A postal operator runs its own sorting halls and repairs its own machines. It needs a small self-driving robot that carries one parcel at a time across a level deck and tips it sideways into the right sack. Hand sorting can no longer keep up at peak. Many robots share a deck, queue nose to tail and turn on the spot between the sack openings. The hall is dry and indoors, and people enter only when the fleet is stopped.

Anyone beside a robot must be able to stop it by hand. A power failure must not let the tray move. Staff will lift a stalled robot by its tray. The hall's own fitters will change worn batteries with hand tools.

| Need | Target or limit |
|---|---|
| Volume | 1,500 a year |
| Works cost | at most €1,900 each |
| Parcel | up to 5 kg, 350 × 300 mm footprint |
| Speed, loaded | at least 1.8 m/s |
| Stop by button from full speed | within 1.2 m |
| Turn on the spot | inside a 650 mm circle |
| Height, tray level | at most 280 mm |
| Empty mass | at most 22 kg |
| Discharge | over a kerb 100 mm high, whose far face is 35 mm from the robot's side |
| Time to clear the tray | at most 1.5 s, wrapping friction up to 0.6 |
| Running time | 3 h at 40 W mean, 24 V |
| Recharge | at most 15 min |
| Existing dock | two sprung contacts in the floor, 56 mm apart, 40 A, working 5 to 15 mm above the deck |
| Deck seams | steps up to 3 mm |
| Nudges in a queue | 0.3 m/s, loaded, no damage |
| Battery change | at most 5 min |

**Design reasoning**

**Turning between the sacks**

The 650 mm circle settles the plan. A tray for the 350 × 300 mm parcel, with flared walls, comes to about 514 × 420 mm. With square corners it would sweep 666 mm, so I cut the corners of tray and body, which brings the circle to about 580 mm. It only works if the robot turns about its middle. With the axle 150 mm further back, the front edge alone would sweep more than 810 mm. So I put two driven wheels on the centre line and a castor near each corner, and steer by the difference in wheel speed.

Four castors and two rigid wheels would leave a driven wheel hanging at a 3 mm seam. Each wheel therefore rides on a sprung trailing arm, with its pivot 105 mm ahead. A swing of 2.6 degrees gives 4.8 mm each way. The spring's 40 N acts at 165 mm, so the tyre gets 40 × 165/105 = 63 N, and about 16 N more from the drive's own weight: 79 N. I keep the pivot only 30 mm above the floor. At 24 N of traction a wheel's load then changes by 24 × 30/105 = 7 N; a pivot at axle height would make that 13 N.

I plan for 19 kg empty and 24 kg loaded. Accelerating at 2 m/s² takes 48 N, or 24 × 0.055 = 1.3 N m a wheel. A 100 W servo with an 8:1 planetary gearhead gives 2.3 N m continuously and turns the wheel at 375 rpm; on a 110 mm tyre that is 2.16 m/s. The tyre's middle stands 25 mm outside the gearhead's face, so the outer bearing carries 79 × 41/12 = 270 N. A sideways push of 60 N at the tread adds 60 × 55/12 = 275 N; together that is 545 N, little for a 6003 with its static rating of about 3.2 kN. Each motor ends 27 mm from the centre line, and the floor camera looks down between the two at the turning centre.

**Getting a parcel over the kerb**

The first idea is a hinge under the tray's middle, 130 mm up. At 50 degrees its lip would come down to 18 mm above the deck and still lie inside the body's width. I move the hinge to the discharge side, 152 mm from the centre and 130 mm up. The tipped lip then reaches about 44 mm past the robot's side, with its lower edge about 135 mm up, clear of the kerb.

At 50 degrees even wrapping with a friction of 0.6 keeps accelerating, also on the lip, which rises by about 4 degrees. Sliding 400 mm at the lip's 2.9 m/s² takes 0.53 s.

A gearmotor on the hinge itself would have to hold the full moment. With the parcel 100 mm beyond the tray's centre that is 5 × 9.81 × 0.252 + 3.3 for the tray = 15.7 N m, which leaves an 18 N m unit almost nothing for acceleration. A 50 mm crank and a 140 mm link do better. The tray turns at most about 0.48 as fast as the crank, so the crank needs less than 8 N m. It stands at dead centre at both ends of the stroke, so the linkage itself limits the tip, and a small brake on the motor holds it with the power off. The 70:1 gearhead turns half a revolution in 0.7 s.

Two milled aluminium arms carry the tray's frame through slots in the cover. The frame is welded from 15 mm high steel tube. Level, it also rests on two rubber pads toward its back, which share the load with the link.

**What the price allows**

€1,900 decides much of the chassis. A cast chassis would need its own large tool, so I build it from laser-cut, bent sheet that needs none: a 3 mm steel base, two steel uprights, castor bridges, and a deck and end plates in 2 mm aluminium, where steel would only add mass. One pattern of castor bridge and end plate serves both ends, and one sill both sides. All three axes use the same 100 W motor size. The wheel arms are bent plate rather than machined brackets.

The skin is another matter. At 1,500 a year, ABS injection moulds pay, because bosses, vents and ribs come out of the tool. Bending or vacuum forming would leave those as separate work. Walls are mostly 3 mm, with draft along each tool's opening direction. The cover's side vents need side cores. Cover and tray are held by shouldered screws with play, since ABS grows more with heat than the steel below. The wheel hubs are die-cast aluminium, bored and broached, with polyurethane moulded over 18 ribs that carry the torque.

**Energy and stopping**

Recharging at 40 A suggests lithium titanate: 6 Ah takes 9 minutes. The pack holds 144 Wh, which at 40 W lasts 3.6 h. It stands on a hatch in the base and plugs itself into a floating socket under the deck. Four screws free it, and no tray, cover or lead has to be touched. The alternative, lifting it out from above, would mean removing the tray, the cover and the deck with its boards first.

The stop button has two contacts, each with its own input, timer and contactor. At a press the wheel drivers brake at 2.4 m/s² by themselves, so the distance is 2.16²/(2 × 2.4) = 0.97 m, at a friction of 24 × 2.4/158 = 0.36, or about 0.4 once braking has taken 8 N off each tyre. If the controller or supply fails, the contactors lay the motors on a resistor instead.

The tray has no wiring. Each wheel's leads rise in a loop to a clip, so the arm can swing. Other leads run through grommets and over edge strips, and a clip holds the tilt motor's leads away from the crank.

**Building and opening it**

The tilt drive goes on the base first, then the rear upright, wheel arms, battery strap, front upright and the deck with its boards. Drivers and plugs follow while everything is open. The castors, the two pre-built ends and the sills close the sides. The cover drops over the hinge arms, then come cradle and tray, and the battery last from below. An end can come off with the cover in place. A tyre is slower: tray, cradle, cover and sill must come off first. I accept that to keep the wheels inside the body.

**Check against the brief**

- Volume: about six robots a working day, which one mould for each part covers; met by the processes chosen. Cost: not costed; untooled sheet, shared patterns and one motor size serve it, but parts and assembly have to be priced before release.
- Parcel: the flat floor is about 420 × 346 mm; met. The drives are sized for 5 kg.
- Speed: 2.16 m/s; met.
- Button stop: 0.97 m calculated; to be tested on a worn deck.
- Turning circle: about 580 mm; met.
- Height: 253 mm; met.
- Mass: 19 kg, an estimate to be weighed.
- Kerb: 44 mm reach and 135 mm height; met.
- Clearing: 0.7 + 0.53 = about 1.2 s, plus the drive's ramps; to be tested with film bags.
- Running: 3.6 h with a new pack; met until it has lost a sixth of its capacity. Recharge: 9 min at full current; to be tested with the end of charge.
- Dock: contacts 56 mm apart, 9.5 mm above the deck; met.
- Seams: 4.8 mm of wheel travel and 8 mm under the sills clear a 3 mm step; the castors' shock at full speed is to be tested.
- Tray in a power failure: the brake's 0.32 N m gives 0.32 × 70 = 22 N m at the crank, against less than 8 N m; met for a tray at rest. How far a moving one runs on is to be tested.
- Stop by hand: the one button sits at the rear, about 45 mm below the tray's overhang; the reach from the other sides is to be tested. In a queue the next robot covers it: not met. Before release each long side needs a stop button too, clear of the tipped tray. On the discharge side the kerb hides what lies below 100 mm and the tipped lip comes down to 135 mm, and the 35 mm between them are too few for the button's 38 mm rim. It has to sit beyond the lip's ends, most likely in the cut corners; the seat among the ribs, the room behind it and the leads have to be worked out.
- Nudges, lifting by the tray and the five-minute battery change: to be tested.

Some weak spots remain. The gap under the tray is open. With the closing torque limited, I estimate 62 N on a hand and 110 N on a finger near the hinge, rising to 190 N in a 12 mm gap, so the deck must stay empty of people while the fleet runs. Every way onto it needs a gate that unlocks only when all robots stand still, and that keeps their drives off while it is open. The robot's instructions have to make these gates a condition of running the fleet. How an open gate holds the robots' contactors off has to be worked out with the hall's fleet control. After a supply failure the robot needs an estimated 1.8 m to stop; if the controller ignored the button, the timers' 1.4 s at full speed could add 3 m. The wheel drivers therefore have a stop input wired straight to the button, and brake at 2.4 m/s² without the controller: that takes 0.9 s, before the timers' earliest 1 s, and the same 0.97 m. For a lost supply the brief sets no distance, and the gates keep people out of those 1.8 m. The model still lacks the stop buttons on the long sides and the link to the gates. At full droop a tyre's load falls to 63 N and grip gets tight: a button stop there needs a friction of about 28.8/55 = 0.52. That has to be tried on a worn deck, and if a tyre slips, the springs must be softer and pressed further, so that they lose less force in droop; merely stronger ones would lift the empty robot's castors, which carry only about 28 N. If the tray jams in mid-stroke at the tilt drive's 40 N m peak, the crank's key seat and the frame's lift rail come close to yield. Lifting takes less than 8 N m, so the driver's mid-stroke limit must come down before release; how far depends on the torque that the tray's acceleration needs, still to be worked out. Near dead centre the link would push harder still, so the driver cuts its torque there in step with the link's lever arm about the crank's axis. It always keeps 2 N m for the start, where the link moves only about 0.1 mm. The tray's rim stands about as far out as the bumpers and shares their nudges, so the nudge test has to strike it too; if it cracks or shifts, the rim must be set back behind the bumpers.

design.py (build123d, millimetres) builds the pieces and their assembly, and ends with product, the parts list, where each made piece names the folder of its shop programs. Its other words: bodies: what moves as one, the first standing still; joins: how the copies of a body hold; joints: a tree, each at 0 in the pose drawn; holds_by: the pair that keeps a setting, or hand, or load; stops: copies that meet at the end of a range; loops: pins that close a linkage; couples: gears, screws, belts and cables; rolls: how it runs on the floor; springs: their two ends; cables: drawn only; order: each copy with the way it comes from, and how far; show: about six seconds of the product at work; along: threaded on before the wire is fixed; carries: the load of its use; yearly: how many are made in a year; spec: the ratings, loads, sizes and flows of such a product; drives: what moves each axis; tools: tool points with their payload; unit: two parts of one bought reducer or screw; tolerances: datums, sizes and fits that matter, by piece. Part 1 of 4:

FILE: design.py
"""Parcel sorting robot with a side-tipping tray. x forward, y to the left, z up; the origin is on the floor between the wheels."""
import math
from functools import cache

from build123d import *


# ---- Body
WALL, PANEL_WALL, GAP = 3, 2.5, 0.6  # mouldings, and the seam between two of them
TOP, SKIRT, HALF_WIDTH = 187, 14, 215
SHOULDER_Y, SHOULDER_R, KNEE_Z, TUCK_Z, TUCK_Y = 168, 14, 44, 34, 193
CORNER = 371  # the four corners are cut at 45 degrees, on x + y = CORNER
COVER_LOW, COVER_LOW_X, COVER_TOP_X, COVER_R = 40, 148, 196, 16
CREASE, SWELL_TOP = (131, 211.5, 101), (160, 173, 172)  # corners of the raised middle of each side
SWELL_LOW = (137, 212, 53)
VENT_D, VENT_PITCH, VENT_RISE, VENT_TOP, VENT_FIRST = 3, 9, 5.4, 147, 11
VENT_ROWS = (14, 13, 14, 13, 13, 12, 12)
SLOT_X, SLOT_W, SLOT_LOW, SLOT_Y = 140.5, 13, 136, -106
WELL_X, WELL_Y, WELL_D = 176, 130, 13  # sunk cover screws
TIE_HOLE_D = 10  # four more wells reach the screws that tie the ends, so that an end comes off with the cover on
LINK_OPENING = (-77, -29, -92, -16)  # x and y limits
BROW_X, BROW_END_X, BROW_SLOPE, ARCH_R = 199, 245, 0.625, 20
RIB_FIRST, RIB_PITCH, RIB_COUNT, GROOVE = 165, 10, 8, 1.6
SILL_X, SHELF_Y, SHELF_STEP_Y, SILL_SCREWS, SILL_SCREW_Y = 141, 168, 187, (-128, -74, 74, 128), 177
BLISTER_X, BLISTER_END_X, BLISTER_Y, BLISTER_LOW = 52, 88, 203, 8
NOSE_X, NOSE_R, DENT_X, DENT_Z = 248, 20, 243, 124
NOSE_FACET = ((248, 123, 210), (248, 100, 87), (224, 147, 14))  # the long triangle between the end and each corner
PANEL_TOP, PANEL_TOP_Y, PANEL_FOOT_Y, PANEL_R, LEDGE = 154, 124, 172, 18, 5
BUMPER_TOP, BUMPER_TOP_Y, BUMPER_FOOT_Y, BUMPER_R = 87, 98, 149, 10
BUMPER_X, BUMPER_CREASE, BUMPER_CREASE_Y, BUMPER_CHIN, BUMPER_CHIN_X = 256, 67, 98, 36, 244
BUMPER_DEPTH = 11  # its rim reaches this far behind the panel's face
BUMPER_STRUT, WEB = (14, 50), 1.8  # two hollow struts stand on the end plate; webs tie them and the upper bosses to the walls
SWITCH_Y, SWITCH_Z, SWITCH_SINK, SWITCH_WELL_D, SWITCH_HOLE_D = 42, 51.5, 5, 28, 22.2  # the main switch and the brake release, sunk in the rear bumper
SWITCH_BODY, SWITCH_PLUG = 20, 10  # each has a moulded plug over its terminals, and ends 15 short of the end plate
POCKET_Y, POCKET_LOW, POCKET_HIGH, POCKET_X, PANE_T = 17, 160, 180, 206, 1.5  # obstacle sensor's window
FRAME_W, FRAME_H = 3, 0.8  # the smooth frame round it
TEE_Y, TEE_TOP, TEE_BAR, TEE_STEM_Y, TEE_TIP_Y, TEE_FOOT_Y, TEE_LOW, TEE_FOOT = 27, 147, 4, 10, 6, 9, 111, 3
BAR_Y, LENS_FLANGE, LENS_T = 98, 3, 1.5
BUTTON_X, BUTTON_Y, BUTTON_WELL_D, BUTTON_RIM_D, BUTTON_RIM_H, BUTTON_DEPTH = 221, 97, 32, 38, 2, 16
BUTTON_STROKE, BUTTON_SPARE = 3, 0.5  # pressed home, the crown still stands over the rim, so a flat hand latches and frees it
BOSS_D, INSERT_D, INSERT_L = 10, 5.6, 5.7  # bosses and holes for headed M4 heat-set inserts with a 6.3 knurl
INSERT_HEAD_D, INSERT_HEAD_T, SHELL_CLEAR = 7.1, 0.8, 5  # the sheet bears on the insert's head, so the screw can't draw it out
ARCH_BOSSES, PANEL_BOSSES, BUMPER_BOSSES = ((52, 163), (150, 110)), ((78, 108), (138, 58)), ((80, 68), (104, 37))  # y, z
LAMP_X, LAMP_Z, LAMP_BOSS_Y = 233, 134, 38

# ---- Tray
FLOOR, FLOOR_X, FLOOR_BACK, FLOOR_CORNER_X, FLOOR_CORNER_Y, LIP_ROOT = 215, 210, 188, 170, 126, -158
LIP_X, LIP_Y, LIP_Z = 169, -212, 219
TRAY_X, PEAK_Y, PEAK_Z, EAVE_Y, EAVE_Z = 257, -80, 253, 137, 248
BACK_X, BACK_Y, BACK_Z, RIM_W, RIM_DROP, BASIN_R, RIM_R = 184, 208, 236, 7, 10, 8, 2.5
DIMPLE_X, DIMPLE_D, DIMPLE_DEEP = 115, 30, 0.6  # two shallow round seats in the floor
TRAY_SCREWS, LOW_HEAD, LOW_HEAD_D = ((182, -95), (182, 95)), 1.5, 11
SHOULDER_D, FLOAT_D = 7, 8.2  # the screws' shoulders take their preload; the tray and the cover grow with heat more than their steel
KEEL_H, KEEL_PLAY, KEEL_OUTER, KEEL_INNER, KEEL_MIDDLE = 5, 0.4, (-110, 110), (-15, 105), (-110, 110)  # ribs beside the rails take knocks

# ---- Chassis
SHEET, PLATE = 2, 3  # folded sheet, and the base; the inner bend radius is one thickness
BASE_LOW = SKIRT
BASE_TOP = BASE_LOW + PLATE
M3_CLEAR, M4_CLEAR, M5_CLEAR = 3.4, 4.5, 5.5
CLINCH = {3: (4.2, 6.3, 1.5), 4: (5.4, 7.9, 2), 5: (6.4, 8.7, 2), 6: (8.7, 11, 4)}  # self-clinching nuts: hole, body, height
STANDOFF_D, STANDOFF_L = 4.2, 8
UPRIGHT_X, UPRIGHT_Y, FLANGE_TOP, FLANGE_X, FLANGE_Y, FOOT_X = 122, 167, 177, 186, 148, 146
UPRIGHT_FEET, EAR_Y = ((136, 35), (136, 158)), 207.5
END_X, END_FOOT, END_TIE = 206, (193, 40), (176, 58)
BRIDGE_X, BRIDGE_END_X, BRIDGE_Y, BRIDGE_FEET = 130, 196, 144, ((160, 157), (182, 157))
BRIDGE_LIP_Y, BRIDGE_LIP_Z = 128, 43
CASTOR_X, CASTOR_Y, CASTOR_H, CASTOR_D, CASTOR_W, CASTOR_TRAIL, CASTOR_PLATE, CASTOR_HOLES = 163, 105, 55, 40, 18, 15, 46, 35
DECK_LOW, DECK_X, DECK_Y, DECK_TAB, DECK_WELL = 110, UPRIGHT_X - 8, 152, (116, 96), (-28, 100)
PLUG_WINDOW = (-15, 15, 46, 96)  # x and y limits; the wheel motors' plugs swing in it
LOOM_WINDOWS, LOOM_SILL, LOOM_LINTEL = (106, -98), 118, 166  # in the rear upright, by their middles in y
LOOM_WINDOW_W, FRONT_GROMMET = 60, (133, 140)
AIR_X, AIR_L, AIR_W, AIR_PITCH, AIR_SLOTS = -63, 50, 10, 20, 10  # slots behind the wheel drives let air in and lighten the base
DECK_TOP = DECK_LOW + SHEET
STOP_D, STOP_H, REST_X, REST_Y, BUMP_Y = 20, 20, 140, 125, 112  # rubber stops under the tray and over the drives

# ---- Drives
WHEEL_D, WHEEL_W, TRACK, HUB_D, HUB_BOSS_D = 110, 30, 350, 98, 28
AXLE_Z = WHEEL_D / 2
TREAD_KEYS, TREAD_KEY_W, TREAD_KEY_H, TREAD_KEY_L = 18, 4, 1.2, 22  # ribs across the rim, under the tyre
GEAR_SQUARE, GEAR_PILOT, GEAR_CIRCLE, SHAFT_D, SHAFT_L, SHAFT_COLLAR = 60, 50, 70, 14, 28, 5  # 60 mm planetary gearhead face, four M5
KEY_W, KEY_L, KEY_Z, KEYWAY = 5, 18, 8, 9.3  # DIN 6885 A 5 x 5 x 18
WHEEL_GEAR_L, TILT_GEAR_L, MOTOR_L, ENCODER_L, WHEEL_RATIO, TILT_RATIO = 48, 61, 58, 17, 8, 70
BRAKE_L = 14  # the tilt motor's holding brake
POWER_PORT, ENCODER_PORT, PORT_H = 20, 42, 7  # sockets on the motor, behind the gearhead
POWER_PORT_D, ENCODER_PORT_D, PORT_THREAD, PLUG_L = 14, 12, 6, 28
ARM_Y, ARM_T, PIVOT_X, PIVOT_Z, ARM_TRAVEL = 150, 4, 105, 30, 2.6  # a low pivot, so that driving and braking change a wheel's load little
COLLAR_AF, COLLAR_T, JOURNAL_D, JOURNAL_L, STUD_L, STUD_PLAIN = 17, 3, 9.97, 30, 15, 2.5  # the pivot pin
PIVOT_Y = ARM_Y - COLLAR_T - JOURNAL_L / 2
PIVOT_AHEAD, PIVOT_BEHIND, PIVOT_ABOVE, PIVOT_L = 15, 26, 12, 27.6  # the block, from its bore
PIVOT_SCREWS, PIVOT_DOWELS = ((13, 7.5), (13, -7.5)), (-9.5, 21)  # behind the bore, and along it
DOWEL_D, DOWEL_L, DOWEL_SEAT_D, DOWEL_CLEAR = 4, 10, 3.98, 4.1  # ISO 2338, m6
BUSH_D, BUSH_BORE, BUSH_FLANGE = 12, 10, 18
POST_X, POST_Y, POST_D, POST_L, TAIL_LOW, RING_H = -60, 131, 10, 55, 33, 8
SPRING_D, SPRING_WIRE, SPRING_COILS, SPRING_FREE, SPRING_L = 17, 1.5, 10, 67, 38  # 40 N, which puts 79 N on the tyre, and 63 N at full droop
CAP_D, CAP_SPIGOT_D, CAP_T = 20, 13.4, 3

# ---- Tray tilt: a crank that lies at dead centre at both ends of the tip
HINGE_Y, HINGE_Z = -152, 130
HINGE_BLOCK_T, HINGE_BLOCK_W, HINGE_BLOCK_H, HINGE_SCREW = 10, 25, 46, 16
HINGE_ARM_T, HINGE_EYE_R, HEAD_W, HEAD_SCREW = 10, 13, 38, 7
ARM_HEAD_H, ARM_NOTCH_Y = 25, 110  # until the cradle is on, each arm leans on the end of its notch in the upright
SADDLE_W, SADDLE_H, SADDLE_LEAD = 30.6, 5, 2  # the rails drop into saddles on the arms and the lug
HINGE_ARM_X = UPRIGHT_X + SHEET + HINGE_BLOCK_T + 1.2
LIFT_Y, LIFT_Z, CRANK_R, LINK_L = -40, 168, 50, 140
TIP = 2 * math.degrees(math.asin(CRANK_R / math.hypot(LIFT_Y - HINGE_Y, LIFT_Z - HINGE_Z)))  # 50 degrees
LEAN = 90 - TIP / 2 - math.degrees(math.atan2(LIFT_Z - HINGE_Z, LIFT_Y - HINGE_Y))  # the link's slope at both dead centres
CRANK_Y = LIFT_Y + (LINK_L - CRANK_R) * math.cos(math.radians(LEAN))
CRANK_Z = LIFT_Z - (LINK_L - CRANK_R) * math.sin(math.radians(LEAN))
TILT_X, CRANK_T, CRANK_HUB_R, CRANK_EYE_R, PIN_BOSS_D, PIN_BOSS_H = -84, 14, 16, 10, 12, 4
CRANK_X = TILT_X + SHAFT_L - CRANK_T
CRANK_BOSS_L = SHAFT_L - SHAFT_COLLAR - CRANK_T  # the boss seats on the shaft's collar and takes the whole key
BALL_D, BALL_W, ROD_END_L, ROD_D, ROD_THREAD, ROD_IN = 15.88, 12, 36, 10, 22, 13  # ISO 12240-4 rod ends, M8
LINK_X = CRANK_X + CRANK_T + PIN_BOSS_H + BALL_W / 2
LUG_T, LUG_HEAD_H, LUG_FOOT, LUG_FOOT_W, LUG_PEG = 16, 12, 16, 24, 4
LUG_X = CRANK_X + CRANK_T - LUG_T
PERCH_TOP, PERCH_Y, PERCH_SLOT = LIFT_Z - LUG_FOOT - 1.5, (-56, -30), (-46, -36, 6.5)  # until the cradle is on, the lug stands on a tab of the bracket
SENSOR_R, BRACKET_W, BRACKET_FOOT_X, BRACKET_TIE_X, BRACKET_SCREW = 39, 96, -102, -136, 30
RAIL, WIDE_RAIL, RAIL_WALL, RAIL_R, CRADLE_X, HINGE_RAIL_Y, CRADLE_BACK = 15, 30, 1.5, 2, 182, -130, 150
CRADLE_LOW = FLANGE_TOP + STOP_H
RAIL_L = 2 * CRADLE_X - RAIL

# ---- Electrics
BATTERY_X, BATTERY_L, BATTERY_W, BATTERY_H, STRAP_X, STRAP_W, STRAP_FOOT_Y = 77, 210, 82, 85, 66, 22, 118
GRIP_L, GRIP_W, GRIP_DEEP = 90, 56, 12  # the pack's grip lies under its forty 18650 cells
BAIL_D, BAIL_PIN_D, BAIL_PLAY, BAIL_PIN_X, BAIL_END_X = 6, 4, 2, -16, 14
PAD_L, PAD_T, PAD_FITTED = 180, 3, 2  # foam under the strap
BATTERY_TOP, BAY_PLAY, HATCH_SCREWS = BASE_LOW + BATTERY_H, 1, ((44, 116), (130, 64))  # the battery stands on a hatch, and drops out below
PACK_SOCKET_X, PACK_SOCKET_W, PACK_SOCKET_Y, PACK_SOCKET_SCREW, PACK_LEAD_Z = 101, 12, 46, 40, BATTERY_TOP + 4  # the pack plugs itself in under the deck
PACK_NOSE_W, PACK_NOSE_L, PACK_NOSE_H, PACK_PINS = 10, 64, 8, ((-24, 4), (-14, 4), (-5, 2), (0, 2), (5, 2), (14, 4), (24, 4))  # pins by y and diameter
GUIDE_LOW, REAR_GUIDE, FRONT_GUIDE = 88, (0, 18), (68, 11)  # the strap's lips lead the pack to its socket; middle in y, and half width
CLIP_T, CLIP_W, CLIP_LEG, DECK_CLIPS, FRONT_CLIP = 1.2, 10, 8, ((-66, 127), (-84, -123)), (149, 90)  # nylon P-clips, by their screws
CLIP_D = {"Loom clip": 12, "Lamp lead clip": 7, "Sensor lead clip": 6, "Wheel lead clip": 9}
PILLAR_L, PILLAR_AF, PILLAR_STUD = 35, 5.5, 6  # a pillar on each board carries the clip for one wheel's leads
GROMMET_X, GROMMET_HOLE, GROMMET_BORE, GROMMET_D, GROMMET_LIP = 77, 25, 19, 31, 2  # round the battery's leads, and those to the front
STRIP_L, STRIP_DEEP, STRIP_T = 40, 5, 1  # edge strips, where leads pass over cut edges
CONTACT_X, CONTACT_Y, CONTACT_D, CONTACT_T, CONTACT_L = 165, 28, 22, 3, 24
CONTACT_BUSH_T, CONTACT_WASHER_D, CONTACT_WASHER_T = 1.5, 22, 2  # the washer spreads the nut's 2 kN over the plate's steel, at 8 MPa in the nylon
DISC_BORE, DISC_D, DISC_T = 6.2, 12.5, 0.7  # DIN 2093 A: the nut presses its 0.3 of cone flat, and it follows the nylon as that settles
SPANNER_R, SPANNER_D, SPANNER_DEEP = 7.5, 3, 1.5  # a pin spanner holds each contact while its nuts are tightened
RESISTOR_X, RESISTOR_Y, RESISTOR_HOLES, RESISTOR_FOOT, RESISTOR_TAG, RESISTOR_TAG_Z = -34, -131, ((19.85, 10.7), (-19.85, -10.7)), 2.5, 34, 8  # the brake resistor, on the deck
DRIVER_W, DRIVER_H, DRIVER_T, DRIVER_Z, DRIVER_PITCH, DRIVER_SCREW, SOCKET_Z = 72, 46, 24, 146, 76, 26, 160
DRIVER_SOCKETS = {"supply": -30, "brake": -18, "motor": -6, "encoder": 6, "bus in": 18, "bus out": 30}
BOARD_L, BOARD_T, BOARD_R, BOARD_X, BOARD_MARGIN = 76, 1.6, 3, 55, 5
BOARDS = {"power": (-80, 132, (-7, -12)), "control": (68, 108, (-8, -5))}  # middle in y, width, and the pillar's place on the board
BOARD_Z = DECK_LOW + STANDOFF_L
PLUGS = {"power": {"battery": (3.5, 57), "tilt": (6, -14), "left": (6, -24), "right": (6, -34), "logic": (32, 42), "tray brake": (32, 22), "resistor": (-29.5, -49),
                   "switches": (-32, 49), "stop A": (-32, 35), "stop B": (-32, 24), "right stop": (23, -14)},
         "control": {"logic": (16.5, -46), "battery": (-10, -46), "rear lamp": (-30, -32), "camera": (-30, -16), "level": (-30, 0), "tipped": (-30, 16),
                     "bus": (24, -26), "obstacle": (30, 0), "front lamp": (30, 16), "left stop": (15, -10)}}
CAMERA_W, CAMERA_SCREW, EYE, OBSTACLE_Z, OBSTACLE_X, OBSTACLE_SCREW = 32, 12, 52, 156, 192, 11


# ---- Sketches and plain features that many pieces use
LOW = (Align.CENTER, Align.CENTER, Align.MIN)
HIGH = (Align.CENTER, Align.CENTER, Align.MAX)


def across(x):
    """Sketch plane for y and z."""
    return Plane.YZ.offset(x)


def along(y):
    """Sketch plane for x and z; it looks toward -y."""
    return Plane.XZ.offset(-y)


def level(z):
    return Plane.XY.offset(z)


def both(half):
    """A closed outline from its right half, given from the bottom up."""
    return [*half, *[(-p[0], *p[1:]) for p in reversed(half)]]


def pairs(points):
    """The points and their mirror images in the first coordinate."""
    return [(s * p[0], *p[1:]) for p in points for s in (1, -1)]


def outline(plane, corners, inset=0.0):
    """A polygon of corners (u, v) or (u, v, radius), anticlockwise, moved in by inset."""
    spots = [Vector(*c[:2]) for c in corners]
    moved = []
    for k, corner in enumerate(corners):
        a, b = (spots[k] - spots[k - 1]).normalized(), (spots[(k + 1) % len(spots)] - spots[k]).normalized()
        inward = Vector(-a.Y - b.Y, a.X + b.X) / (1 + a.dot(b))
        radius = corner[2] - inset * math.copysign(1, a.cross(b).Z) if len(corner) > 2 and corner[2] else 0
        moved.append((spots[k] + inward * inset, radius))
    with BuildSketch(plane) as sketch:
        Polygon(*[spot for spot, _ in moved], align=None)
        for spot, radius in moved:
            if radius > 0:
                fillet(sketch.vertices().sort_by_distance(spot)[0], radius)
    return sketch.sketch


def box(x0, x1, y0, y1, z0, z1, mode=Mode.ADD):
    with Locations(((x0 + x1) / 2, (y0 + y1) / 2, (z0 + z1) / 2)):
        Box(abs(x1 - x0), abs(y1 - y0), abs(z1 - z0), mode=mode)


def discs(plane, points, d):
    with BuildSketch(plane) as sketch:
        with Locations(*points):
            Circle(d / 2)
    return sketch.sketch


def drill(plane, points, d, depth):
    """Holes from a sketch plane, along its normal."""
    extrude(discs(plane, points, d), depth, mode=Mode.SUBTRACT)


def facet(a, b, c, outward):
    """The plane through three points, as a point and its outward normal."""
    normal = (Vector(b) - Vector(a)).cross(Vector(c) - Vector(a)).normalized()
    return Vector(a), normal * math.copysign(1, normal.dot(Vector(outward)))


def mirrored(face, axis):
    flip = lambda v: Vector(*[-q if k == axis else q for k, q in enumerate(Vector(v))])
    return flip(face[0]), flip(face[1])


def trim(faces, inset=0.0):
    """Cuts the part back to each facet."""
    for point, normal in faces:
        normal = Vector(normal).normalized()
        split(bisect_by=Plane(Vector(point) - normal * inset, z_dir=normal), keep=Keep.BOTTOM)


def drafted(corners, inset, x0, x1, at, degrees):
    """An outline in y and z drawn along x, true at x = at and growing toward +x by the draft."""
    grow = math.tan(math.radians(degrees))
    with BuildPart() as prism:
        loft([outline(across(x), corners, inset - (x - at) * grow) for x in (x0, x1)], ruled=True)
    return prism.part


def bosses(points, start, within, d=BOSS_D, bore=INSERT_D):
    """Cored bosses from x = start out to the wall whose inner face is that of the solid within."""
    with BuildPart() as posts:
        extrude(discs(across(start), points, d), 60, taper=-0.6)
        extrude(discs(across(start), points, bore), INSERT_L, mode=Mode.SUBTRACT)
        extrude(discs(across(start + INSERT_L), points, bore), 60, taper=0.6, mode=Mode.SUBTRACT)
        add(within, mode=Mode.INTERSECT)
    return posts.part


def rectangle(u0, u1, v0, v1, radius=0):
    return [(u0, v0, radius), (u1, v0, radius), (u1, v1, radius), (u0, v1, radius)]


def window(plane, corners, depth):
    extrude(outline(plane, corners), depth, mode=Mode.SUBTRACT)


def folded(plane, path, t):
    """The section of a sheet that is bent square along this middle line."""
    spots, right, left = [Vector(*p) for p in path], [], []
    for k, spot in enumerate(spots):
        a = (spot - spots[k - 1] if k else spots[1] - spot).normalized()
        b = (spots[k + 1] - spot).normalized() if k + 1 < len(spots) else a
        side, turn = Vector(-a.Y - b.Y, a.X + b.X) / (1 + a.dot(b)) * t / 2, round(a.cross(b).Z)
        left.append(((spot + side).X, (spot + side).Y, {0: 0, 1: t, -1: 2 * t}[turn]))
        right.append(((spot - side).X, (spot - side).Y, {0: 0, 1: 2 * t, -1: t}[turn]))
    return outline(plane, right + left[::-1])


def turned(profile):
    """Revolves corners (radius, z) about z."""
    revolve(outline(Plane.XZ, profile), Axis.Z)


def disc(d, z0, z1, mode=Mode.ADD):
    extrude(discs(level(z0), [(0, 0)], d), z1 - z0, mode=mode)


def hexagon(flats, z0, z1, mode=Mode.ADD):
    with BuildSketch(level(z0)) as sketch:
        RegularPolygon(flats / 2, 6, major_radius=False)
    extrude(sketch.sketch, z1 - z0, mode=mode)


def tapped(plane, points, d, core, thread, deep):
    """Blind tapped holes: the thread at its major diameter, the core hole beyond it."""
    drill(plane, points, d, thread)
    drill(plane, points, core, deep)


def quad(x, y):
    return [(x, y), (-x, y), (x, -y), (-x, -y)]


def keel(x0, x1, y0, y1, z, height):
    """A rib with draft, from its root at z."""
    extrude(outline(level(z), rectangle(*sorted((x0, x1)), *sorted((y0, y1)))), height, taper=1)


def sides(points):
    """The points and their mirror images in the second coordinate."""
    return [(p[0], s * p[1], *p[2:]) for p in points for s in (1, -1)]


def on_crank_line(r):
    """y and z at r from the crank's axis, toward the lift lug."""
    return CRANK_Y - r * math.cos(math.radians(LEAN)), CRANK_Z + r * math.sin(math.radians(LEAN))


def board_corners(board):
    return quad(BOARD_L / 2 - BOARD_MARGIN, BOARDS[board][1] / 2 - BOARD_MARGIN)


def on_board(board, place):
    """x and y of a place on the power or the control board."""
    return BOARD_X + place[0], BOARDS[board][0] + place[1]


SILL_SEATS = [(x, SILL_SCREW_Y) for x in SILL_SCREWS]
COVER_WELLS = quad(WELL_X, WELL_Y) + quad(*END_TIE)
BOSS_X = END_X + INSERT_HEAD_T
RESISTOR_SCREWS = [(RESISTOR_X + u, RESISTOR_Y + v) for u, v in RESISTOR_HOLES]
BLOCK_SCREWS = [(PIVOT_X - u, s * PIVOT_Y + v) for s in (1, -1) for u, v in PIVOT_SCREWS]
BLOCK_DOWELS = [(PIVOT_X - u, s * PIVOT_Y) for s in (1, -1) for u in PIVOT_DOWELS]
GEAR_HOLES = quad(GEAR_CIRCLE / 8 ** 0.5, GEAR_CIRCLE / 8 ** 0.5)
CASTOR_SCREWS = [(CASTOR_X + u, s * CASTOR_Y + v) for s in (1, -1) for u, v in quad(CASTOR_HOLES / 2, CASTOR_HOLES / 2)]
BOARD_SCREWS = [on_board(board, corner) for board in BOARDS for corner in board_corners(board)]
PILLARS = [on_board(board, BOARDS[board][2]) for board in ("control", "power")]
DRIVER_SCREWS = [(k * DRIVER_PITCH + s * DRIVER_SCREW, DRIVER_Z) for k in (-1, 0, 1) for s in (1, -1)]
BRACKET_SCREWS = (CRANK_Y - BRACKET_SCREW, CRANK_Y + BRACKET_SCREW)
TILT_HOLES = [(CRANK_Y + GEAR_CIRCLE / 2 * math.cos(math.radians(90 * k + 45 - LEAN)), CRANK_Z + GEAR_CIRCLE / 2 * math.sin(math.radians(90 * k + 45 - LEAN))) for k in range(4)]


# ---- The skin
def body_section(low=SKIRT):
    """The body across the middle; with low under the skirt it is open below."""
    foot = TUCK_Y - (SKIRT - low) * (HALF_WIDTH - TUCK_Y) / (TUCK_Z - SKIRT)
    return both([(foot, low), (HALF_WIDTH - 0.5, TUCK_Z, 8), (HALF_WIDTH, KNEE_Z, 10), (SHOULDER_Y, TOP, SHOULDER_R)])


def cover_outline():
    """The yellow cover from the side."""
    lean = (COVER_TOP_X - COVER_LOW_X) / (TOP - COVER_LOW)
    return both([(COVER_LOW_X, COVER_LOW, COVER_R), (COVER_TOP_X + 60 * lean, TOP + 60)])


@cache
def side_swell(inset):
    """The raised middle of the left side: a level crease, with a slanted facet at each end."""
    other = lambda p: (-p[0], *p[1:])
    end = facet(CREASE, SWELL_TOP, SWELL_LOW, (1, 1, 0))
    with BuildPart() as swell:
        box(-185, 185, 160, 230, SWELL_LOW[2] - 8, SWELL_TOP[2] + 5)
        trim([facet(CREASE, other(CREASE), SWELL_TOP, (0, 1, 0)), facet(CREASE, other(CREASE), SWELL_LOW, (0, 1, 0)), end, mirrored(end, 0)], inset)
        tips = swell.vertices().group_by(Axis.Y)[-1]
        fillet([e for e in swell.edges() if any(v in tips for v in e.vertices())], 12 - inset)
    return swell.part


@cache
def cover_form(inset):
    with BuildPart() as form:
        extrude(outline(across(0), body_section(0), inset), 260, both=True)
        add([side_swell(inset), mirror(side_swell(inset), Plane.XZ, mode=Mode.PRIVATE)])
    return form.part


@cache
def cover_openings():
    """Hinge slots, screw wells, and the holes for the lift link and the rest pads."""
    x0, x1, y0, y1 = LINK_OPENING
    with BuildPart() as cut:
        for x in (-SLOT_X, SLOT_X):
            extrude(outline(level(SLOT_LOW), [(x - SLOT_W / 2, -230), (x + SLOT_W / 2, -230), (x + SLOT_W / 2, SLOT_Y, 4), (x - SLOT_W / 2, SLOT_Y, 4)]), 54, taper=-1)
        extrude(discs(level(TOP), COVER_WELLS, WELL_D), FLANGE_TOP + PANEL_WALL - TOP, taper=3)
        extrude(discs(level(FLANGE_TOP), quad(WELL_X, WELL_Y), FLOAT_D), PANEL_WALL)
        extrude(discs(level(FLANGE_TOP), quad(*END_TIE), TIE_HOLE_D), PANEL_WALL)
        extrude(outline(level(TOP - WALL), [(x0, y0, 6), (x1, y0, 6), (x1, y1, 6), (x0, y1, 6)]), WALL, taper=-3)
        extrude(discs(level(TOP - WALL), pairs([(REST_X, REST_Y)]), STOP_D + 3), WALL, taper=-3)
    return cut.part


def vent_places():
    return pairs([(VENT_FIRST + VENT_PITCH * (k + row % 2 / 2), VENT_TOP - VENT_RISE * row) for row, count in enumerate(VENT_ROWS) for k in range(count)])


@cache
def plain_cover():
    with BuildPart() as cover:
        add(cover_form(0))
        add(cover_form(WALL), mode=Mode.SUBTRACT)
        extrude(outline(along(0), cover_outline()), 250, both=True, mode=Mode.INTERSECT)
        extrude(discs(level(FLANGE_TOP), COVER_WELLS, WELL_D + 3.5), TOP - WALL - FLANGE_TOP, taper=-3)
        add(cover_openings(), mode=Mode.SUBTRACT)
    return cover.part


@cache
def make_top_cover():
    with BuildPart() as cover:
        add(plain_cover())
        drill(along(230), vent_places(), VENT_D, 460)
    return cover.part


@cache
def nose(inset):
    """The end of the body under the arch: dished across its middle and rounded into the corners."""
    with BuildPart() as form:
        box(170, NOSE_X - inset, -220, 220, 0, 170)
        sides = [facet(*NOSE_FACET, (1, 0, 0)), ((CORNER, 0, 0), (1, 1, 0))]
        trim([*sides, *[mirrored(side, 1) for side in sides]], inset)
        fillet([e for e in form.edges() if e.center().X > 200 and 1 < e.center().Z < 169], NOSE_R - inset)
        dent = [(DENT_X + 8, DENT_Z - 60), (NOSE_X + 20, DENT_Z), (DENT_X + 8, DENT_Z + 60), (DENT_X, DENT_Z, 40)]
        extrude(outline(along(0), dent, -inset), 200, both=True, mode=Mode.SUBTRACT)
    return form.part


def panel_outline(low=0):
    spread = (PANEL_FOOT_Y - PANEL_TOP_Y) / (PANEL_TOP - SKIRT)
    return both([(PANEL_FOOT_Y + (SKIRT - low) * spread, low), (PANEL_TOP_Y, PANEL_TOP, PANEL_R)])


def bumper_outline(low=0):
    spread = (BUMPER_FOOT_Y - BUMPER_TOP_Y) / (BUMPER_TOP - SKIRT)
    return both([(BUMPER_FOOT_Y + (SKIRT - low) * spread, low), (BUMPER_TOP_Y, BUMPER_TOP, BUMPER_R)])


def arch_section(x, ahead=0.0, inset=0.0):
    """The arch's outline at x, as small as it is further ahead."""
    half, top = CORNER - x - ahead - inset * math.sqrt(2), TOP - BROW_SLOPE * (x + ahead - BROW_X) - inset * math.hypot(1, BROW_SLOPE)
    return outline(across(x), both([(half, -10), (half, top, ARCH_R - inset)]))


def recess(inset):
    """The rebate in which the end panel lies."""
    with BuildPart() as rebate:
        add(drafted(panel_outline(-20), -GAP - inset, 170, 260, 235, 1))
        add(nose(PANEL_WALL + 0.2 + inset), mode=Mode.SUBTRACT)
    return rebate.part


@cache
def arch_form():
    """The arch from outside. V grooves part it into ribs; their flanks are open toward +x, the way the mould draws."""
    grooves = [RIB_FIRST + RIB_PITCH * k for k in range(RIB_COUNT)]
    with BuildPart() as form:
        loft([arch_section(125), arch_section(RIB_FIRST)], ruled=True)
        for x0, x1 in zip(grooves, [*grooves[1:], BROW_END_X]):
            loft([arch_section(x0, GROOVE - 0.15), arch_section(x0 + GROOVE), arch_section(x1)], ruled=True)
        add(drafted(body_section(), 0, 120, 260, SILL_X, -0.6), mode=Mode.INTERSECT)
        add(recess(0), mode=Mode.SUBTRACT)
    return form.part


@cache
def arch_room():
    with BuildPart() as room:
        loft([arch_section(x, inset=WALL) for x in (110, BROW_END_X - 5)], ruled=True)
        add(drafted(body_section(-5), WALL, 105, 260, SILL_X, -0.6), mode=Mode.INTERSECT)
        add(recess(PANEL_WALL), mode=Mode.SUBTRACT)
    return room.part


@cache
def behind_arch():
    """What the cover and the sills take up."""
    with BuildPart() as middle:
        extrude(outline(along(0), cover_outline(), -GAP), 300, both=True)
        box(-SILL_X - GAP, SILL_X + GAP, -300, 300, -40, COVER_LOW + 10)
    return middle.part


@cache
def plain_arch():
    with BuildPart() as arch:
        add(arch_form())
        add(arch_room(), mode=Mode.SUBTRACT)
        add(drafted(panel_outline(-20), LEDGE, 160, 260, 235, -1), mode=Mode.SUBTRACT)
        add(behind_arch(), mode=Mode.SUBTRACT)
        add(bosses(pairs(ARCH_BOSSES), BOSS_X, arch_room()))
    return arch.part


def sensor_pocket(inset=0.0):
    corners = [(-POCKET_Y, POCKET_LOW, 2), (POCKET_Y, POCKET_LOW, 2), (POCKET_Y, POCKET_HIGH, 2), (-POCKET_Y, POCKET_HIGH, 2)]
    return drafted(corners, -inset, POCKET_X - inset, 255, POCKET_X, 1)


@cache
def sensor_frame():
    with BuildPart() as frame:
        add(drafted(rectangle(-POCKET_Y - FRAME_W, POCKET_Y + FRAME_W, POCKET_LOW, POCKET_HIGH + FRAME_W, 2), 0, BROW_X, BROW_END_X, POCKET_X, -1))
        trim([((BROW_X, 0, TOP), (BROW_SLOPE, 0, 1))], -FRAME_H)
        trim([((BROW_X, 0, TOP), (-BROW_SLOPE, 0, -1))], -WALL / 2)
    return frame.part


@cache
def make_front_arch():
    with BuildPart() as lining:
        add(sensor_pocket(2))
        add(arch_room(), mode=Mode.INTERSECT)
    with BuildPart() as arch:
        add([plain_arch(), lining.part, sensor_frame()])
        add(sensor_pocket(), mode=Mode.SUBTRACT)
        box(POCKET_X - 3, POCKET_X, 3 - POCKET_Y, POCKET_Y - 3, POCKET_LOW + 3, POCKET_HIGH - 3, Mode.SUBTRACT)
    return arch.part


def button_seat():
    """On the brow of the rear arch, which is drawn facing +x like the front one."""
    normal = Vector(BROW_SLOPE, 0, 1).normalized()
    return Plane(Vector(BUTTON_X, -BUTTON_Y, TOP - BROW_SLOPE * (BUTTON_X - BROW_X)) - normal * 0.6, x_dir=(0, 1, 0), z_dir=normal)


def button_hole():
    """A shallow dished seat, and the hole for the well."""
    with BuildPart() as hole:
        extrude(discs(button_seat(), [(0, 0)], BUTTON_RIM_D + 0.2), 2, taper=-60)
        extrude(discs(button_seat(), [(0, 0)], BUTTON_WELL_D + 0.2), -WALL)
    return hole.part


@cache
def make_rear_arch():
    with BuildPart() as arch:
        add(plain_arch())
        add(button_hole(), mode=Mode.SUBTRACT)
    return arch.part


def tee_outline():
    neck = TEE_TOP - TEE_BAR
    return both([(TEE_FOOT_Y, TEE_LOW), (TEE_FOOT_Y, TEE_LOW + TEE_FOOT), (TEE_TIP_Y, TEE_LOW + TEE_FOOT), (TEE_STEM_Y, neck), (TEE_Y - 1, neck), (TEE_Y, TEE_TOP)])


def bar_outline():
    return both([(BAR_Y, TEE_TOP - TEE_BAR - 1, 2), (BAR_Y, TEE_TOP, 2)])


def end_panel(opening):
    with BuildPart() as panel:
        add(nose(0))
        add(nose(PANEL_WALL), mode=Mode.SUBTRACT)
        add(drafted(panel_outline(SKIRT), 0, 180, 260, 235, 1), mode=Mode.INTERSECT)
        add(drafted(bumper_outline(), -GAP, 180, 260, 225, -1), mode=Mode.SUBTRACT)
        extrude(outline(across(230), opening, -0.15), 30, mode=Mode.SUBTRACT)
        add(bosses(pairs(PANEL_BOSSES), BOSS_X, nose(PANEL_WALL)))
        add(bosses(pairs([(LAMP_BOSS_Y, LAMP_Z)]), LAMP_X, nose(PANEL_WALL), 6, 2.3))
    return panel.part


@cache
def make_front_panel():
    return end_panel(tee_outline())


@cache
def make_rear_panel():
    return end_panel(bar_outline())


def lens_flange(opening):
    ys, zs = [p[0] for p in opening], [p[1] for p in opening]
    return both([(max(ys) + LENS_FLANGE, min(zs) - LENS_FLANGE, 2), (max(ys) + LENS_FLANGE, max(zs) + 1.5, 2)])


def lens(opening):
    """Flush with the panel, on a flange that is bonded behind it."""
    with BuildPart() as flange:
        extrude(outline(across(230), lens_flange(opening)), 30)
        add(nose(PANEL_WALL), mode=Mode.INTERSECT)
    with BuildPart() as part:
        extrude(outline(across(230), opening), 30)
        add(nose(0), mode=Mode.INTERSECT)
        add(flange.part)
        add(nose(PANEL_WALL + LENS_T), mode=Mode.SUBTRACT)
    return part.part


@cache
def make_tee_lens():
    with BuildPart() as flute:
        box(230, 260, -0.8, 0.8, TEE_LOW + TEE_FOOT, TEE_TOP - TEE_BAR)
        add(nose(1), mode=Mode.SUBTRACT)
    with BuildPart() as part:
        add(lens(tee_outline()))
        add(flute.part, mode=Mode.SUBTRACT)
    return part.part


@cache
def make_bar_lens():
    return lens(bar_outline())


@cache
def bumper_form(inset):
    brow, crease = (NOSE_X, 0, BUMPER_TOP), (BUMPER_X, BUMPER_CREASE_Y, BUMPER_CREASE)
    cheek = facet((NOSE_X, BUMPER_TOP_Y + 4, BUMPER_TOP), crease, (CORNER - BUMPER_FOOT_Y + 1, BUMPER_FOOT_Y + 1, SKIRT), (1, 1, 0))
    with BuildPart() as form:
        box(195, BUMPER_X - inset, -200, 200, -5, 130)
        trim([facet(brow, crease, (BUMPER_X, 0, BUMPER_CREASE), (1, 0, 1)), cheek, mirrored(cheek, 1),
              facet((BUMPER_X, 0, BUMPER_CHIN), (BUMPER_X, 1, BUMPER_CHIN), (BUMPER_CHIN_X, 0, SKIRT), (1, 0, -1))], inset)
        fillet([e for e in form.edges() if e.center().X > 220 and 0 < e.center().Z < 125], 8 - inset)
        add(drafted(bumper_outline(SKIRT), inset, 190, 265, 225, -1), mode=Mode.INTERSECT)
    return form.part


@cache
def make_bumper():
    posts = pairs([BUMPER_BOSSES[0], BUMPER_STRUT])
    with BuildPart() as webs:
        for y, _ in posts:
            extrude(outline(across(BUMPER_X - WALL), rectangle(y - WEB / 2, y + WEB / 2, 0, 100)), -32, taper=0.6)
        drill(across(END_X), posts, BOSS_D - 2, 60)
        add(bumper_form(WALL), mode=Mode.INTERSECT)
    with BuildPart() as bumper:
        add(bumper_form(0))
        add(bumper_form(WALL), mode=Mode.SUBTRACT)
        add(webs.part)
        add(nose(BUMPER_DEPTH), mode=Mode.SUBTRACT)
        add([bosses(pairs(BUMPER_BOSSES), BOSS_X, bumper_form(WALL)), bosses(pairs([BUMPER_STRUT]), END_X, bumper_form(WALL))])
    return bumper.part


SWITCH_X, SWITCHES = BUMPER_X - SWITCH_SINK, pairs([(SWITCH_Y, SWITCH_Z)])


@cache
def switch_well():
    with BuildPart() as well:
        extrude(discs(across(SWITCH_X), SWITCHES, SWITCH_WELL_D), SWITCH_SINK + 1, taper=-2)
        extrude(discs(across(SWITCH_X), SWITCHES, SWITCH_HOLE_D), -WALL)
    return well.part


@cache
def make_rear_bumper():
    with BuildPart() as lining:
        extrude(discs(across(SWITCH_X - WALL), SWITCHES, SWITCH_WELL_D + 5), SWITCH_SINK + WALL, taper=-2)
        add(bumper_form(WALL), mode=Mode.INTERSECT)
    with BuildPart() as bumper:
        add([make_bumper(), lining.part])
        add(switch_well(), mode=Mode.SUBTRACT)
    return bumper.part


@cache
def sill_form(inset):
    """The left sill from outside, with the blister over the wheel and the step in which the base plate lies."""
    end = facet((BLISTER_X, BLISTER_Y, 25), (BLISTER_X - 6, BLISTER_Y - 2, BLISTER_LOW), (BLISTER_END_X, TUCK_Y - 3, SKIRT), (1, 1, 0))
    with BuildPart() as blister:
        box(-120, 120, TUCK_Y - 8, 220, BLISTER_LOW + inset, 32)
        trim([facet((0, BLISTER_Y, 25), (1, BLISTER_Y, 25), (0, BLISTER_Y - 2, BLISTER_LOW), (0, 1, 0)), end, mirrored(end, 0),
              ((30, 0, BLISTER_LOW), (0.08, 0, -1)), ((-30, 0, BLISTER_LOW), (-0.08, 0, -1))], inset)
    with BuildPart() as form:
        extrude(outline(across(0), body_section(), inset), 200, both=True)
        add(blister.part)
        step = [(0, -10), (SHELF_STEP_Y + 1.5, -10), (SHELF_STEP_Y, BASE_TOP), (0, BASE_TOP)]
        extrude(outline(across(0), step, -inset * PANEL_WALL / WALL), 210, both=True, mode=Mode.SUBTRACT)
    return form.part


@cache
def insert_holes():
    with BuildPart() as holes:
        extrude(discs(level(BASE_TOP), SILL_SEATS, INSERT_D + 0.04), INSERT_L + 0.1, taper=0.55)
        extrude(discs(level(BASE_TOP), SILL_SEATS, INSERT_HEAD_D + 0.2), INSERT_HEAD_T)
    return holes.part


@cache
def make_sill():
    with BuildPart() as ribs:
        for x in (-100, 100):
            extrude(outline(level(SKIRT), [(x - 1.1, SHELF_Y + 8), (x + 1.1, SHELF_Y + 8), (x + 1.1, 220), (x - 1.1, 220)]), COVER_LOW - GAP - SKIRT, taper=0.6)
        add(sill_form(WALL), mode=Mode.INTERSECT)
        trim([((0, SHELF_Y + 9, BASE_TOP + PANEL_WALL), (0, -0.6, 1))])
    with BuildPart() as sill:
        add(sill_form(0))
        add(sill_form(WALL), mode=Mode.SUBTRACT)
        notch = [(-SILL_X, SHELF_Y), (-BLISTER_X - 6, SHELF_Y), (-BLISTER_X + 6, TUCK_Y), (BLISTER_X - 6, TUCK_Y), (BLISTER_X + 6, SHELF_Y), (SILL_X, SHELF_Y), (SILL_X, 230), (-SILL_X, 230)]
        extrude(outline(level(5), notch), COVER_LOW - GAP - 5, taper=1, mode=Mode.INTERSECT)
        extrude(discs(level(BASE_TOP + PANEL_WALL), SILL_SEATS, BOSS_D), INSERT_L + 0.1 - PANEL_WALL, taper=1)
        add(insert_holes(), mode=Mode.SUBTRACT)
        add(ribs.part)
    return sill.part


@cache
def basin(outset):
    """The room that the parcel has: floor, rising lip, two flared ends, two corners and the low back."""
    end = facet((FLOOR_X, 0, FLOOR), (FLOOR_X, 1, FLOOR), (TRAY_X - RIM_W, 0, PEAK_Z), (1, 0, 0))
    corner = facet((FLOOR_X, FLOOR_CORNER_Y, FLOOR), (FLOOR_CORNER_X, FLOOR_BACK, FLOOR), (BACK_X - 4, BACK_Y - RIM_W, BACK_Z), (1, 1, 0))
    back = facet((0, FLOOR_BACK, FLOOR), (1, FLOOR_BACK, FLOOR), (0, BACK_Y - RIM_W, BACK_Z), (0, 1, 0))
    with BuildPart() as room:
        box(-320, 320, -260, 280, FLOOR - outset, 280)
        trim([end, mirrored(end, 0), corner, mirrored(corner, 0), back], -outset)
        fillet([e for e in room.edges() if e.center().Z < 279 and e.center().Y > -259], BASIN_R + outset)
        trim([facet((0, LIP_ROOT, FLOOR), (1, LIP_ROOT, FLOOR), (0, LIP_Y, LIP_Z), (0, 0, -1))], -outset)
    return room.part


def tray_plan():
    return both([(LIP_X, LIP_Y, 8), (TRAY_X, PEAK_Y, 12), (TRAY_X, EAVE_Y, 12), (BACK_X, BACK_Y, 12)])


@cache
def tray_blank(inset):
    with BuildPart() as blank:
        extrude(outline(level(200), tray_plan(), inset - 1), 60, taper=2)
        roof = [(-230, 190), (230, 190), (230, BACK_Z - 5), (EAVE_Y, EAVE_Z, 40), (-230, PEAK_Z + 3.5)]
        extrude(outline(across(0), roof, inset), 280, both=True, mode=Mode.INTERSECT)
        if not inset:
            fillet([e for e in blank.edges() if min(v.Z for v in e.vertices()) > FLOOR and e.length < 2 * FLOOR_X], RIM_R)
    return blank.part


def under_rim():
    """All below the lower edge of the turned-down rim."""
    edge = [(300, BACK_Z - 14), (BACK_Y - 4, BACK_Z - 14), (EAVE_Y, EAVE_Z - RIM_DROP), (PEAK_Y, PEAK_Z - RIM_DROP), (LIP_ROOT + 4, LIP_Z - RIM_DROP), (-300, LIP_Z - RIM_DROP)]
    with BuildPart() as below:
        extrude(outline(across(0), [(-300, 150), (300, 150), *edge]), 320, both=True)
    return below.part


@cache
def tray_form():
    with BuildPart() as form:
        add(tray_blank(0))
        add(basin(0), mode=Mode.SUBTRACT)
        with Locations(*[(x, y, FLOOR) for x, y in pairs(TRAY_SCREWS)]):
            CounterBoreHole(FLOAT_D / 2, LOW_HEAD_D / 2 + 1, LOW_HEAD, WALL)
        extrude(discs(level(FLOOR), pairs([(DIMPLE_X, 0)]), DIMPLE_D), -DIMPLE_DEEP, taper=60)
    return form.part


@cache
def make_tray():
    with BuildPart() as hollow:
        add([tray_blank(WALL), under_rim()])
        add(basin(WALL), mode=Mode.SUBTRACT)
    with BuildPart() as tray:
        add(tray_form())
        add(hollow.part, mode=Mode.SUBTRACT)
        for s, span in ((1, KEEL_OUTER), (-1, KEEL_INNER)):
            x, y = CRADLE_X + s * (RAIL / 2 + KEEL_PLAY), LIFT_Y + s * (WIDE_RAIL + KEEL_PLAY) / 2
            for end in (1, -1):
                keel(end * x, end * (x + s * WEB), *span, FLOOR - WALL, -KEEL_H)
            keel(*KEEL_MIDDLE, y, y + s * WEB, FLOOR - WALL, -KEEL_H)
    return tray.part


@cache
def make_button_well():
    with BuildPart() as well:
        r = BUTTON_WELL_D / 2
        turned([(8.1, -BUTTON_DEPTH - 2), (r - 0.5, -BUTTON_DEPTH - 2, 2.5), (r, 0), (BUTTON_RIM_D / 2, 0), (BUTTON_RIM_D / 2 - 0.3, BUTTON_RIM_H, 1), (r - 1.9, BUTTON_RIM_H, 1), (r - 2.5, -BUTTON_DEPTH, 0.8), (8.1, -BUTTON_DEPTH)])
    return well.part


@cache
def make_sensor_window():
    with BuildPart() as pane:
        half = (POCKET_HIGH - POCKET_LOW) / 2 - 0.3
        extrude(outline(Plane.XY, rectangle(0.3 - POCKET_Y, POCKET_Y - 0.3, -half, half, 2)), PANE_T)
    return pane.part


# ---- Chassis
def at_both_ends(points):
    return sides(pairs(points))


@cache
def make_base_plate():
    with BuildPart() as base:
        quarter = [(228, 85, 10), (205, 147, 10), (175, SHELF_STEP_Y - 1, 6), (50, SHELF_STEP_Y - 1, 3), (50, ARM_Y - 3, 5)]
        extrude(outline(level(BASE_LOW), both([*[(x, -y, r) for x, y, r in quarter[::-1]], *quarter])), PLATE)
        under = level(BASE_LOW)
        drill(under, quad(CASTOR_X, CASTOR_Y), 76, PLATE)
        window(under, rectangle(-EYE / 2, EYE / 2, -EYE / 2, EYE / 2, 8), PLATE)
        for y in ((k - (AIR_SLOTS - 1) / 2) * AIR_PITCH for k in range(AIR_SLOTS)):
            window(under, rectangle(AIR_X - AIR_L / 2, AIR_X + AIR_L / 2, y - AIR_W / 2, y + AIR_W / 2, 3), PLATE)
        bay_x, bay_y = BATTERY_W / 2 + BAY_PLAY, BATTERY_L / 2 + BAY_PLAY
        window(under, rectangle(BATTERY_X - bay_x, BATTERY_X + bay_x, -bay_y, bay_y, 5), PLATE)
        drill(under, sides(HATCH_SCREWS), CLINCH[5][0], PLATE)
        drill(under, at_both_ends([*UPRIGHT_FEET, *BRIDGE_FEET, END_FOOT]), M5_CLEAR, PLATE)
        drill(under, BLOCK_SCREWS + sides([(POST_X, POST_Y), (STRAP_X, STRAP_FOOT_Y)]), M5_CLEAR, PLATE)
        drill(under, BLOCK_DOWELS, DOWEL_CLEAR, PLATE)
        drill(under, [(BRACKET_FOOT_X, y) for y in BRACKET_SCREWS], M5_CLEAR, PLATE)
        drill(under, sides(SILL_SEATS), SHELL_CLEAR, PLATE)
        drill(under, sides([(CONTACT_X, CONTACT_Y)]), 12.2, PLATE)
    return base.part


@cache
def make_battery_hatch():
    with BuildPart() as hatch:
        left = [(126, 48, 3), (138, 52, 4), (138, 71, 4), (122, 77, 3), (122, 111, 5), (57, 111, 3), (52, 124, 4), (29, 124, 5)]
        extrude(outline(level(BASE_LOW - SHEET), [*[(x, -y, r) for x, y, r in left[::-1]], *left]), SHEET)
        drill(level(BASE_LOW - SHEET), sides(HATCH_SCREWS), M5_CLEAR, SHEET)
    return hatch.part

def upright(hand):
    """Drawn at the front; hand is the side, in y, on which the tray's hinge lies."""
    web, low, high, face = UPRIGHT_X + SHEET / 2, BASE_TOP + SHEET / 2, FLANGE_TOP - SHEET / 2, across(UPRIGHT_X)
    with BuildPart() as part:
        extrude(folded(along(0), [(FOOT_X, low), (web, low), (web, high), (FLANGE_X, high)], SHEET), EAR_Y, both=True)
        ear = [(UPRIGHT_Y, 42, 5), (EAR_Y, 56, 5), (EAR_Y, 76, 5), (UPRIGHT_Y, 90, 5)]  # backs the cover's side in a knock
        extrude(outline(across(100), both([(UPRIGHT_Y, 0), *ear, (UPRIGHT_Y, 154, 8), (FLANGE_Y, 169), (FLANGE_Y, 200)])), 100, mode=Mode.INTERSECT)
        for y0, y1 in ((50, 149), (-149, -50)):
            window(across(100), rectangle(y0, y1, 0, BASE_TOP + 9, 3), 60)
        top = level(FLANGE_TOP - SHEET)
        window(top, rectangle(156, 200, -34, 34, 6), SHEET)
        window(top, rectangle(HINGE_ARM_X - 3, HINGE_ARM_X + HINGE_ARM_T + 3, *sorted((hand * ARM_NOTCH_Y, hand * 170)), 3), SHEET)
        drill(top, sides([(WELL_X, WELL_Y)]), CLINCH[4][0], SHEET)
        drill(top, sides([END_TIE]), M4_CLEAR, SHEET)
        drill(top, [(REST_X, -hand * REST_Y)], CLINCH[6][0], SHEET)
        drill(level(BASE_TOP), sides(UPRIGHT_FEET), CLINCH[5][0], SHEET)
        drill(face, pairs([DECK_TAB]), M4_CLEAR, SHEET)
        drill(face, [(-hand * HINGE_Y, HINGE_Z)], 9, SHEET)
        drill(face, [(-hand * HINGE_Y, HINGE_Z + s * HINGE_SCREW) for s in (1, -1)], M5_CLEAR, SHEET)
        for y0, y1 in ((76, 144), (-144, -76)):
            window(face, rectangle(y0, y1, 38, 80, 8), SHEET)
    return part.part


@cache
def make_front_upright():
    face = across(UPRIGHT_X)
    with BuildPart() as part:
        add(upright(-1))
        drill(face, DRIVER_SCREWS, M4_CLEAR, SHEET)
        window(face, rectangle(-44, 44, 28, 112, 8), SHEET)
        drill(level(FLANGE_TOP - SHEET), [FRONT_CLIP], CLINCH[4][0], SHEET)
        drill(face, [FRONT_GROMMET], GROMMET_HOLE, SHEET)
    return part.part


@cache
def make_rear_upright():
    """Drawn facing +x, and turned round to its place."""
    face = across(UPRIGHT_X)
    with BuildPart() as part:
        add(upright(1))
        drill(face, [(-CRANK_Y, CRANK_Z)], 90, SHEET)
        for y in LOOM_WINDOWS:
            window(face, rectangle(-y - LOOM_WINDOW_W / 2, -y + LOOM_WINDOW_W / 2, LOOM_SILL, LOOM_LINTEL, 8), SHEET)
        drill(level(FLANGE_TOP - SHEET), [(-BRACKET_TIE_X, -y) for y in BRACKET_SCREWS], CLINCH[4][0], SHEET)
    return part.part


@cache
def make_castor_bridge():
    leg, low, high = BRIDGE_Y + SHEET / 2, BASE_TOP + SHEET / 2, CASTOR_H + SHEET / 2
    with BuildPart() as bridge:
        extrude(folded(across(BRIDGE_X), [(-leg - 21, low), (-leg, low), (-leg, high), (leg, high), (leg, low), (leg + 21, low)], SHEET), BRIDGE_END_X - BRIDGE_X)
        lip = END_X - 2 * SHEET  # stiffens the bridge, and backs the end plate in a knock
        extrude(folded(along(0), [(BRIDGE_END_X - 4, high), (lip, high), (lip, BRIDGE_LIP_Z)], SHEET), BRIDGE_LIP_Y, both=True)
        window(along(200), [(100, 0), (FOOT_X + 4, 0), (FOOT_X + 4, 26), (BRIDGE_X, 46), (100, 46)], 400)
        drill(level(CASTOR_H), CASTOR_SCREWS, CLINCH[4][0], SHEET)
        drill(level(BASE_TOP), sides(BRIDGE_FEET), CLINCH[5][0], SHEET)
        window(level(CASTOR_H), rectangle(CASTOR_X - 17, CASTOR_X + 17, -62, 62, 8), SHEET)
    return bridge.part


@cache
def make_end_plate():
    """Carries the arch, panel and bumper of one end."""
    web, low, high, face = END_X - SHEET / 2, BASE_TOP + SHEET / 2, FLANGE_TOP - 1.5 * SHEET, across(END_X - SHEET)
    shelf = OBSTACLE_Z - SHEET / 2
    with BuildPart() as plate:
        extrude(folded(along(0), [(END_FOOT[0] - 9, low), (web, low), (web, high), (END_TIE[0] - 10, high)], SHEET), 160, both=True)
        edge = both([(58, 0), (58, 25), (126, 25, 6), (148, 48, 10), (150, 72), (158, 98, 10), (158, 120, 6), (76, 120, 4), (76, 200)])
        extrude(outline(across(150), edge), 60, mode=Mode.INTERSECT)
        window(across(150), rectangle(-40, 40, OBSTACLE_Z - 2 * SHEET, 200), 60)
        extrude(folded(along(0), [(web, OBSTACLE_Z - 8), (web, shelf), (OBSTACLE_X - 8, shelf)], SHEET), 19, both=True)
        window(face, rectangle(-63, 63, 61, 144, 10), SHEET)
        drill(face, pairs([*ARCH_BOSSES, *PANEL_BOSSES, *BUMPER_BOSSES]), SHELL_CLEAR, SHEET)
        drill(level(BASE_TOP), sides([END_FOOT]), CLINCH[5][0], SHEET)
        drill(level(FLANGE_TOP - 2 * SHEET), sides([END_TIE]), CLINCH[4][0], SHEET)
        drill(level(OBSTACLE_Z - SHEET), sides([(OBSTACLE_X, OBSTACLE_SCREW)]), M3_CLEAR, SHEET)
    return plate.part


@cache
def make_deck():
    """Ties the uprights together, and carries the boards, the camera, the battery's socket, the brake resistor and the bump stops."""
    mid, side, end, under = DECK_LOW + SHEET / 2, DECK_Y + SHEET / 2, UPRIGHT_X - SHEET / 2, level(DECK_LOW)
    with BuildPart() as deck:
        extrude(folded(across(0), [(-side, DECK_LOW - 12), (-side, mid), (side, mid), (side, DECK_LOW - 12)], SHEET), DECK_X, both=True)
        for s in (1, -1):
            extrude(folded(along(s * DECK_TAB[0]), [(-end, DECK_TAB[1] - 8), (-end, mid), (end, mid), (end, DECK_TAB[1] - 8)], SHEET), 9, both=True)
            window(under, rectangle(*PLUG_WINDOW[:2], *sorted(s * y for y in PLUG_WINDOW[2:]), 8), SHEET)
        window(under, rectangle(-140, DECK_WELL[0], -DECK_WELL[1], DECK_WELL[1], 8), SHEET)
        window(under, rectangle(BOARD_X - 24, BOARD_X + 24, 96, DECK_Y - 16, 5), SHEET)  # under the aerial
        drill(under, [(GROMMET_X, 0)], GROMMET_HOLE, SHEET)
        drill(under, [(0, 0)], 14, SHEET)
        drill(under, sides([(0, CAMERA_SCREW), (PACK_SOCKET_X, PACK_SOCKET_SCREW)]), M3_CLEAR, SHEET)
        drill(under, BOARD_SCREWS + PILLARS, STANDOFF_D, SHEET)
        drill(under, RESISTOR_SCREWS, CLINCH[3][0], SHEET)
        drill(under, sides([(0, BUMP_Y)]), CLINCH[6][0], SHEET)
        drill(under, DECK_CLIPS, CLINCH[4][0], SHEET)
        drill(across(-UPRIGHT_X), pairs([DECK_TAB]), CLINCH[4][0], 2 * UPRIGHT_X)
    return deck.part


@cache
def make_battery_strap():
    leg, low, high = BATTERY_L / 2 + SHEET, BASE_TOP + SHEET / 2, BATTERY_TOP + PAD_FITTED + SHEET / 2
    with BuildPart() as strap:
        extrude(folded(across(STRAP_X), [(-STRAP_FOOT_Y - 9, low), (-leg, low), (-leg, high), (leg, high), (leg, low), (STRAP_FOOT_Y + 9, low)], SHEET), STRAP_W / 2, both=True)
        for s, (y, half) in ((-1, REAR_GUIDE), *[(1, guide) for guide in pairs([FRONT_GUIDE])]):
            lip = BATTERY_X + s * (BATTERY_W / 2 + BAY_PLAY + SHEET / 2)
            extrude(folded(along(y), [(STRAP_X, high), (lip, high), (lip, GUIDE_LOW)], SHEET), half, both=True)
        drill(level(BASE_TOP), sides([(STRAP_X, STRAP_FOOT_Y)]), CLINCH[5][0], SHEET)
    return strap.part


# ---- Drive wheels and their suspension
@cache
def make_left_arm():
    web, tail, face = ARM_Y + ARM_T / 2, TAIL_LOW + ARM_T / 2, along(ARM_Y + ARM_T)
    edge = [(POST_X - 14, 44), (-34, 44), (-34, 23, 5), (34, 23, 5), (PIVOT_X + 11, PIVOT_Z - 11, 10), (PIVOT_X + 11, PIVOT_Z + 14, 10), (34, 87, 5), (-34, 87, 5), (POST_X - 14, 62, 8)]
    with BuildPart() as arm:
        extrude(folded(across(POST_X - 14), [(POST_Y - 14, tail), (web, tail), (web, 45)], ARM_T), 28)
        extrude(outline(face, edge), ARM_T)
        drill(face, [(0, AXLE_Z)], GEAR_PILOT + 0.2, ARM_T)
        drill(face, [(u, AXLE_Z + v) for u, v in GEAR_HOLES], M5_CLEAR, ARM_T)
        drill(face, [(PIVOT_X, PIVOT_Z)], 8.1, ARM_T)
        drill(face, [(58, 46)], 24, ARM_T)
        window(level(TAIL_LOW), rectangle(POST_X - 7.5, POST_X + 7.5, POST_Y - 6.25, POST_Y + 6.25, 6), ARM_T)  # the tail swings along the post
    return arm.part


@cache
def make_right_arm():
    with BuildPart() as arm:
        add(mirror(make_left_arm(), Plane.XZ, mode=Mode.PRIVATE))
    return arm.part


PIVOT_FOOT, DOWEL_IN = BASE_TOP - PIVOT_Z, DOWEL_L - PLATE
PIVOT_OUTLINE = [(-PIVOT_AHEAD, PIVOT_FOOT), (PIVOT_BEHIND, PIVOT_FOOT), (PIVOT_BEHIND, PIVOT_ABOVE, 8), (-PIVOT_AHEAD, PIVOT_ABOVE, 8)]
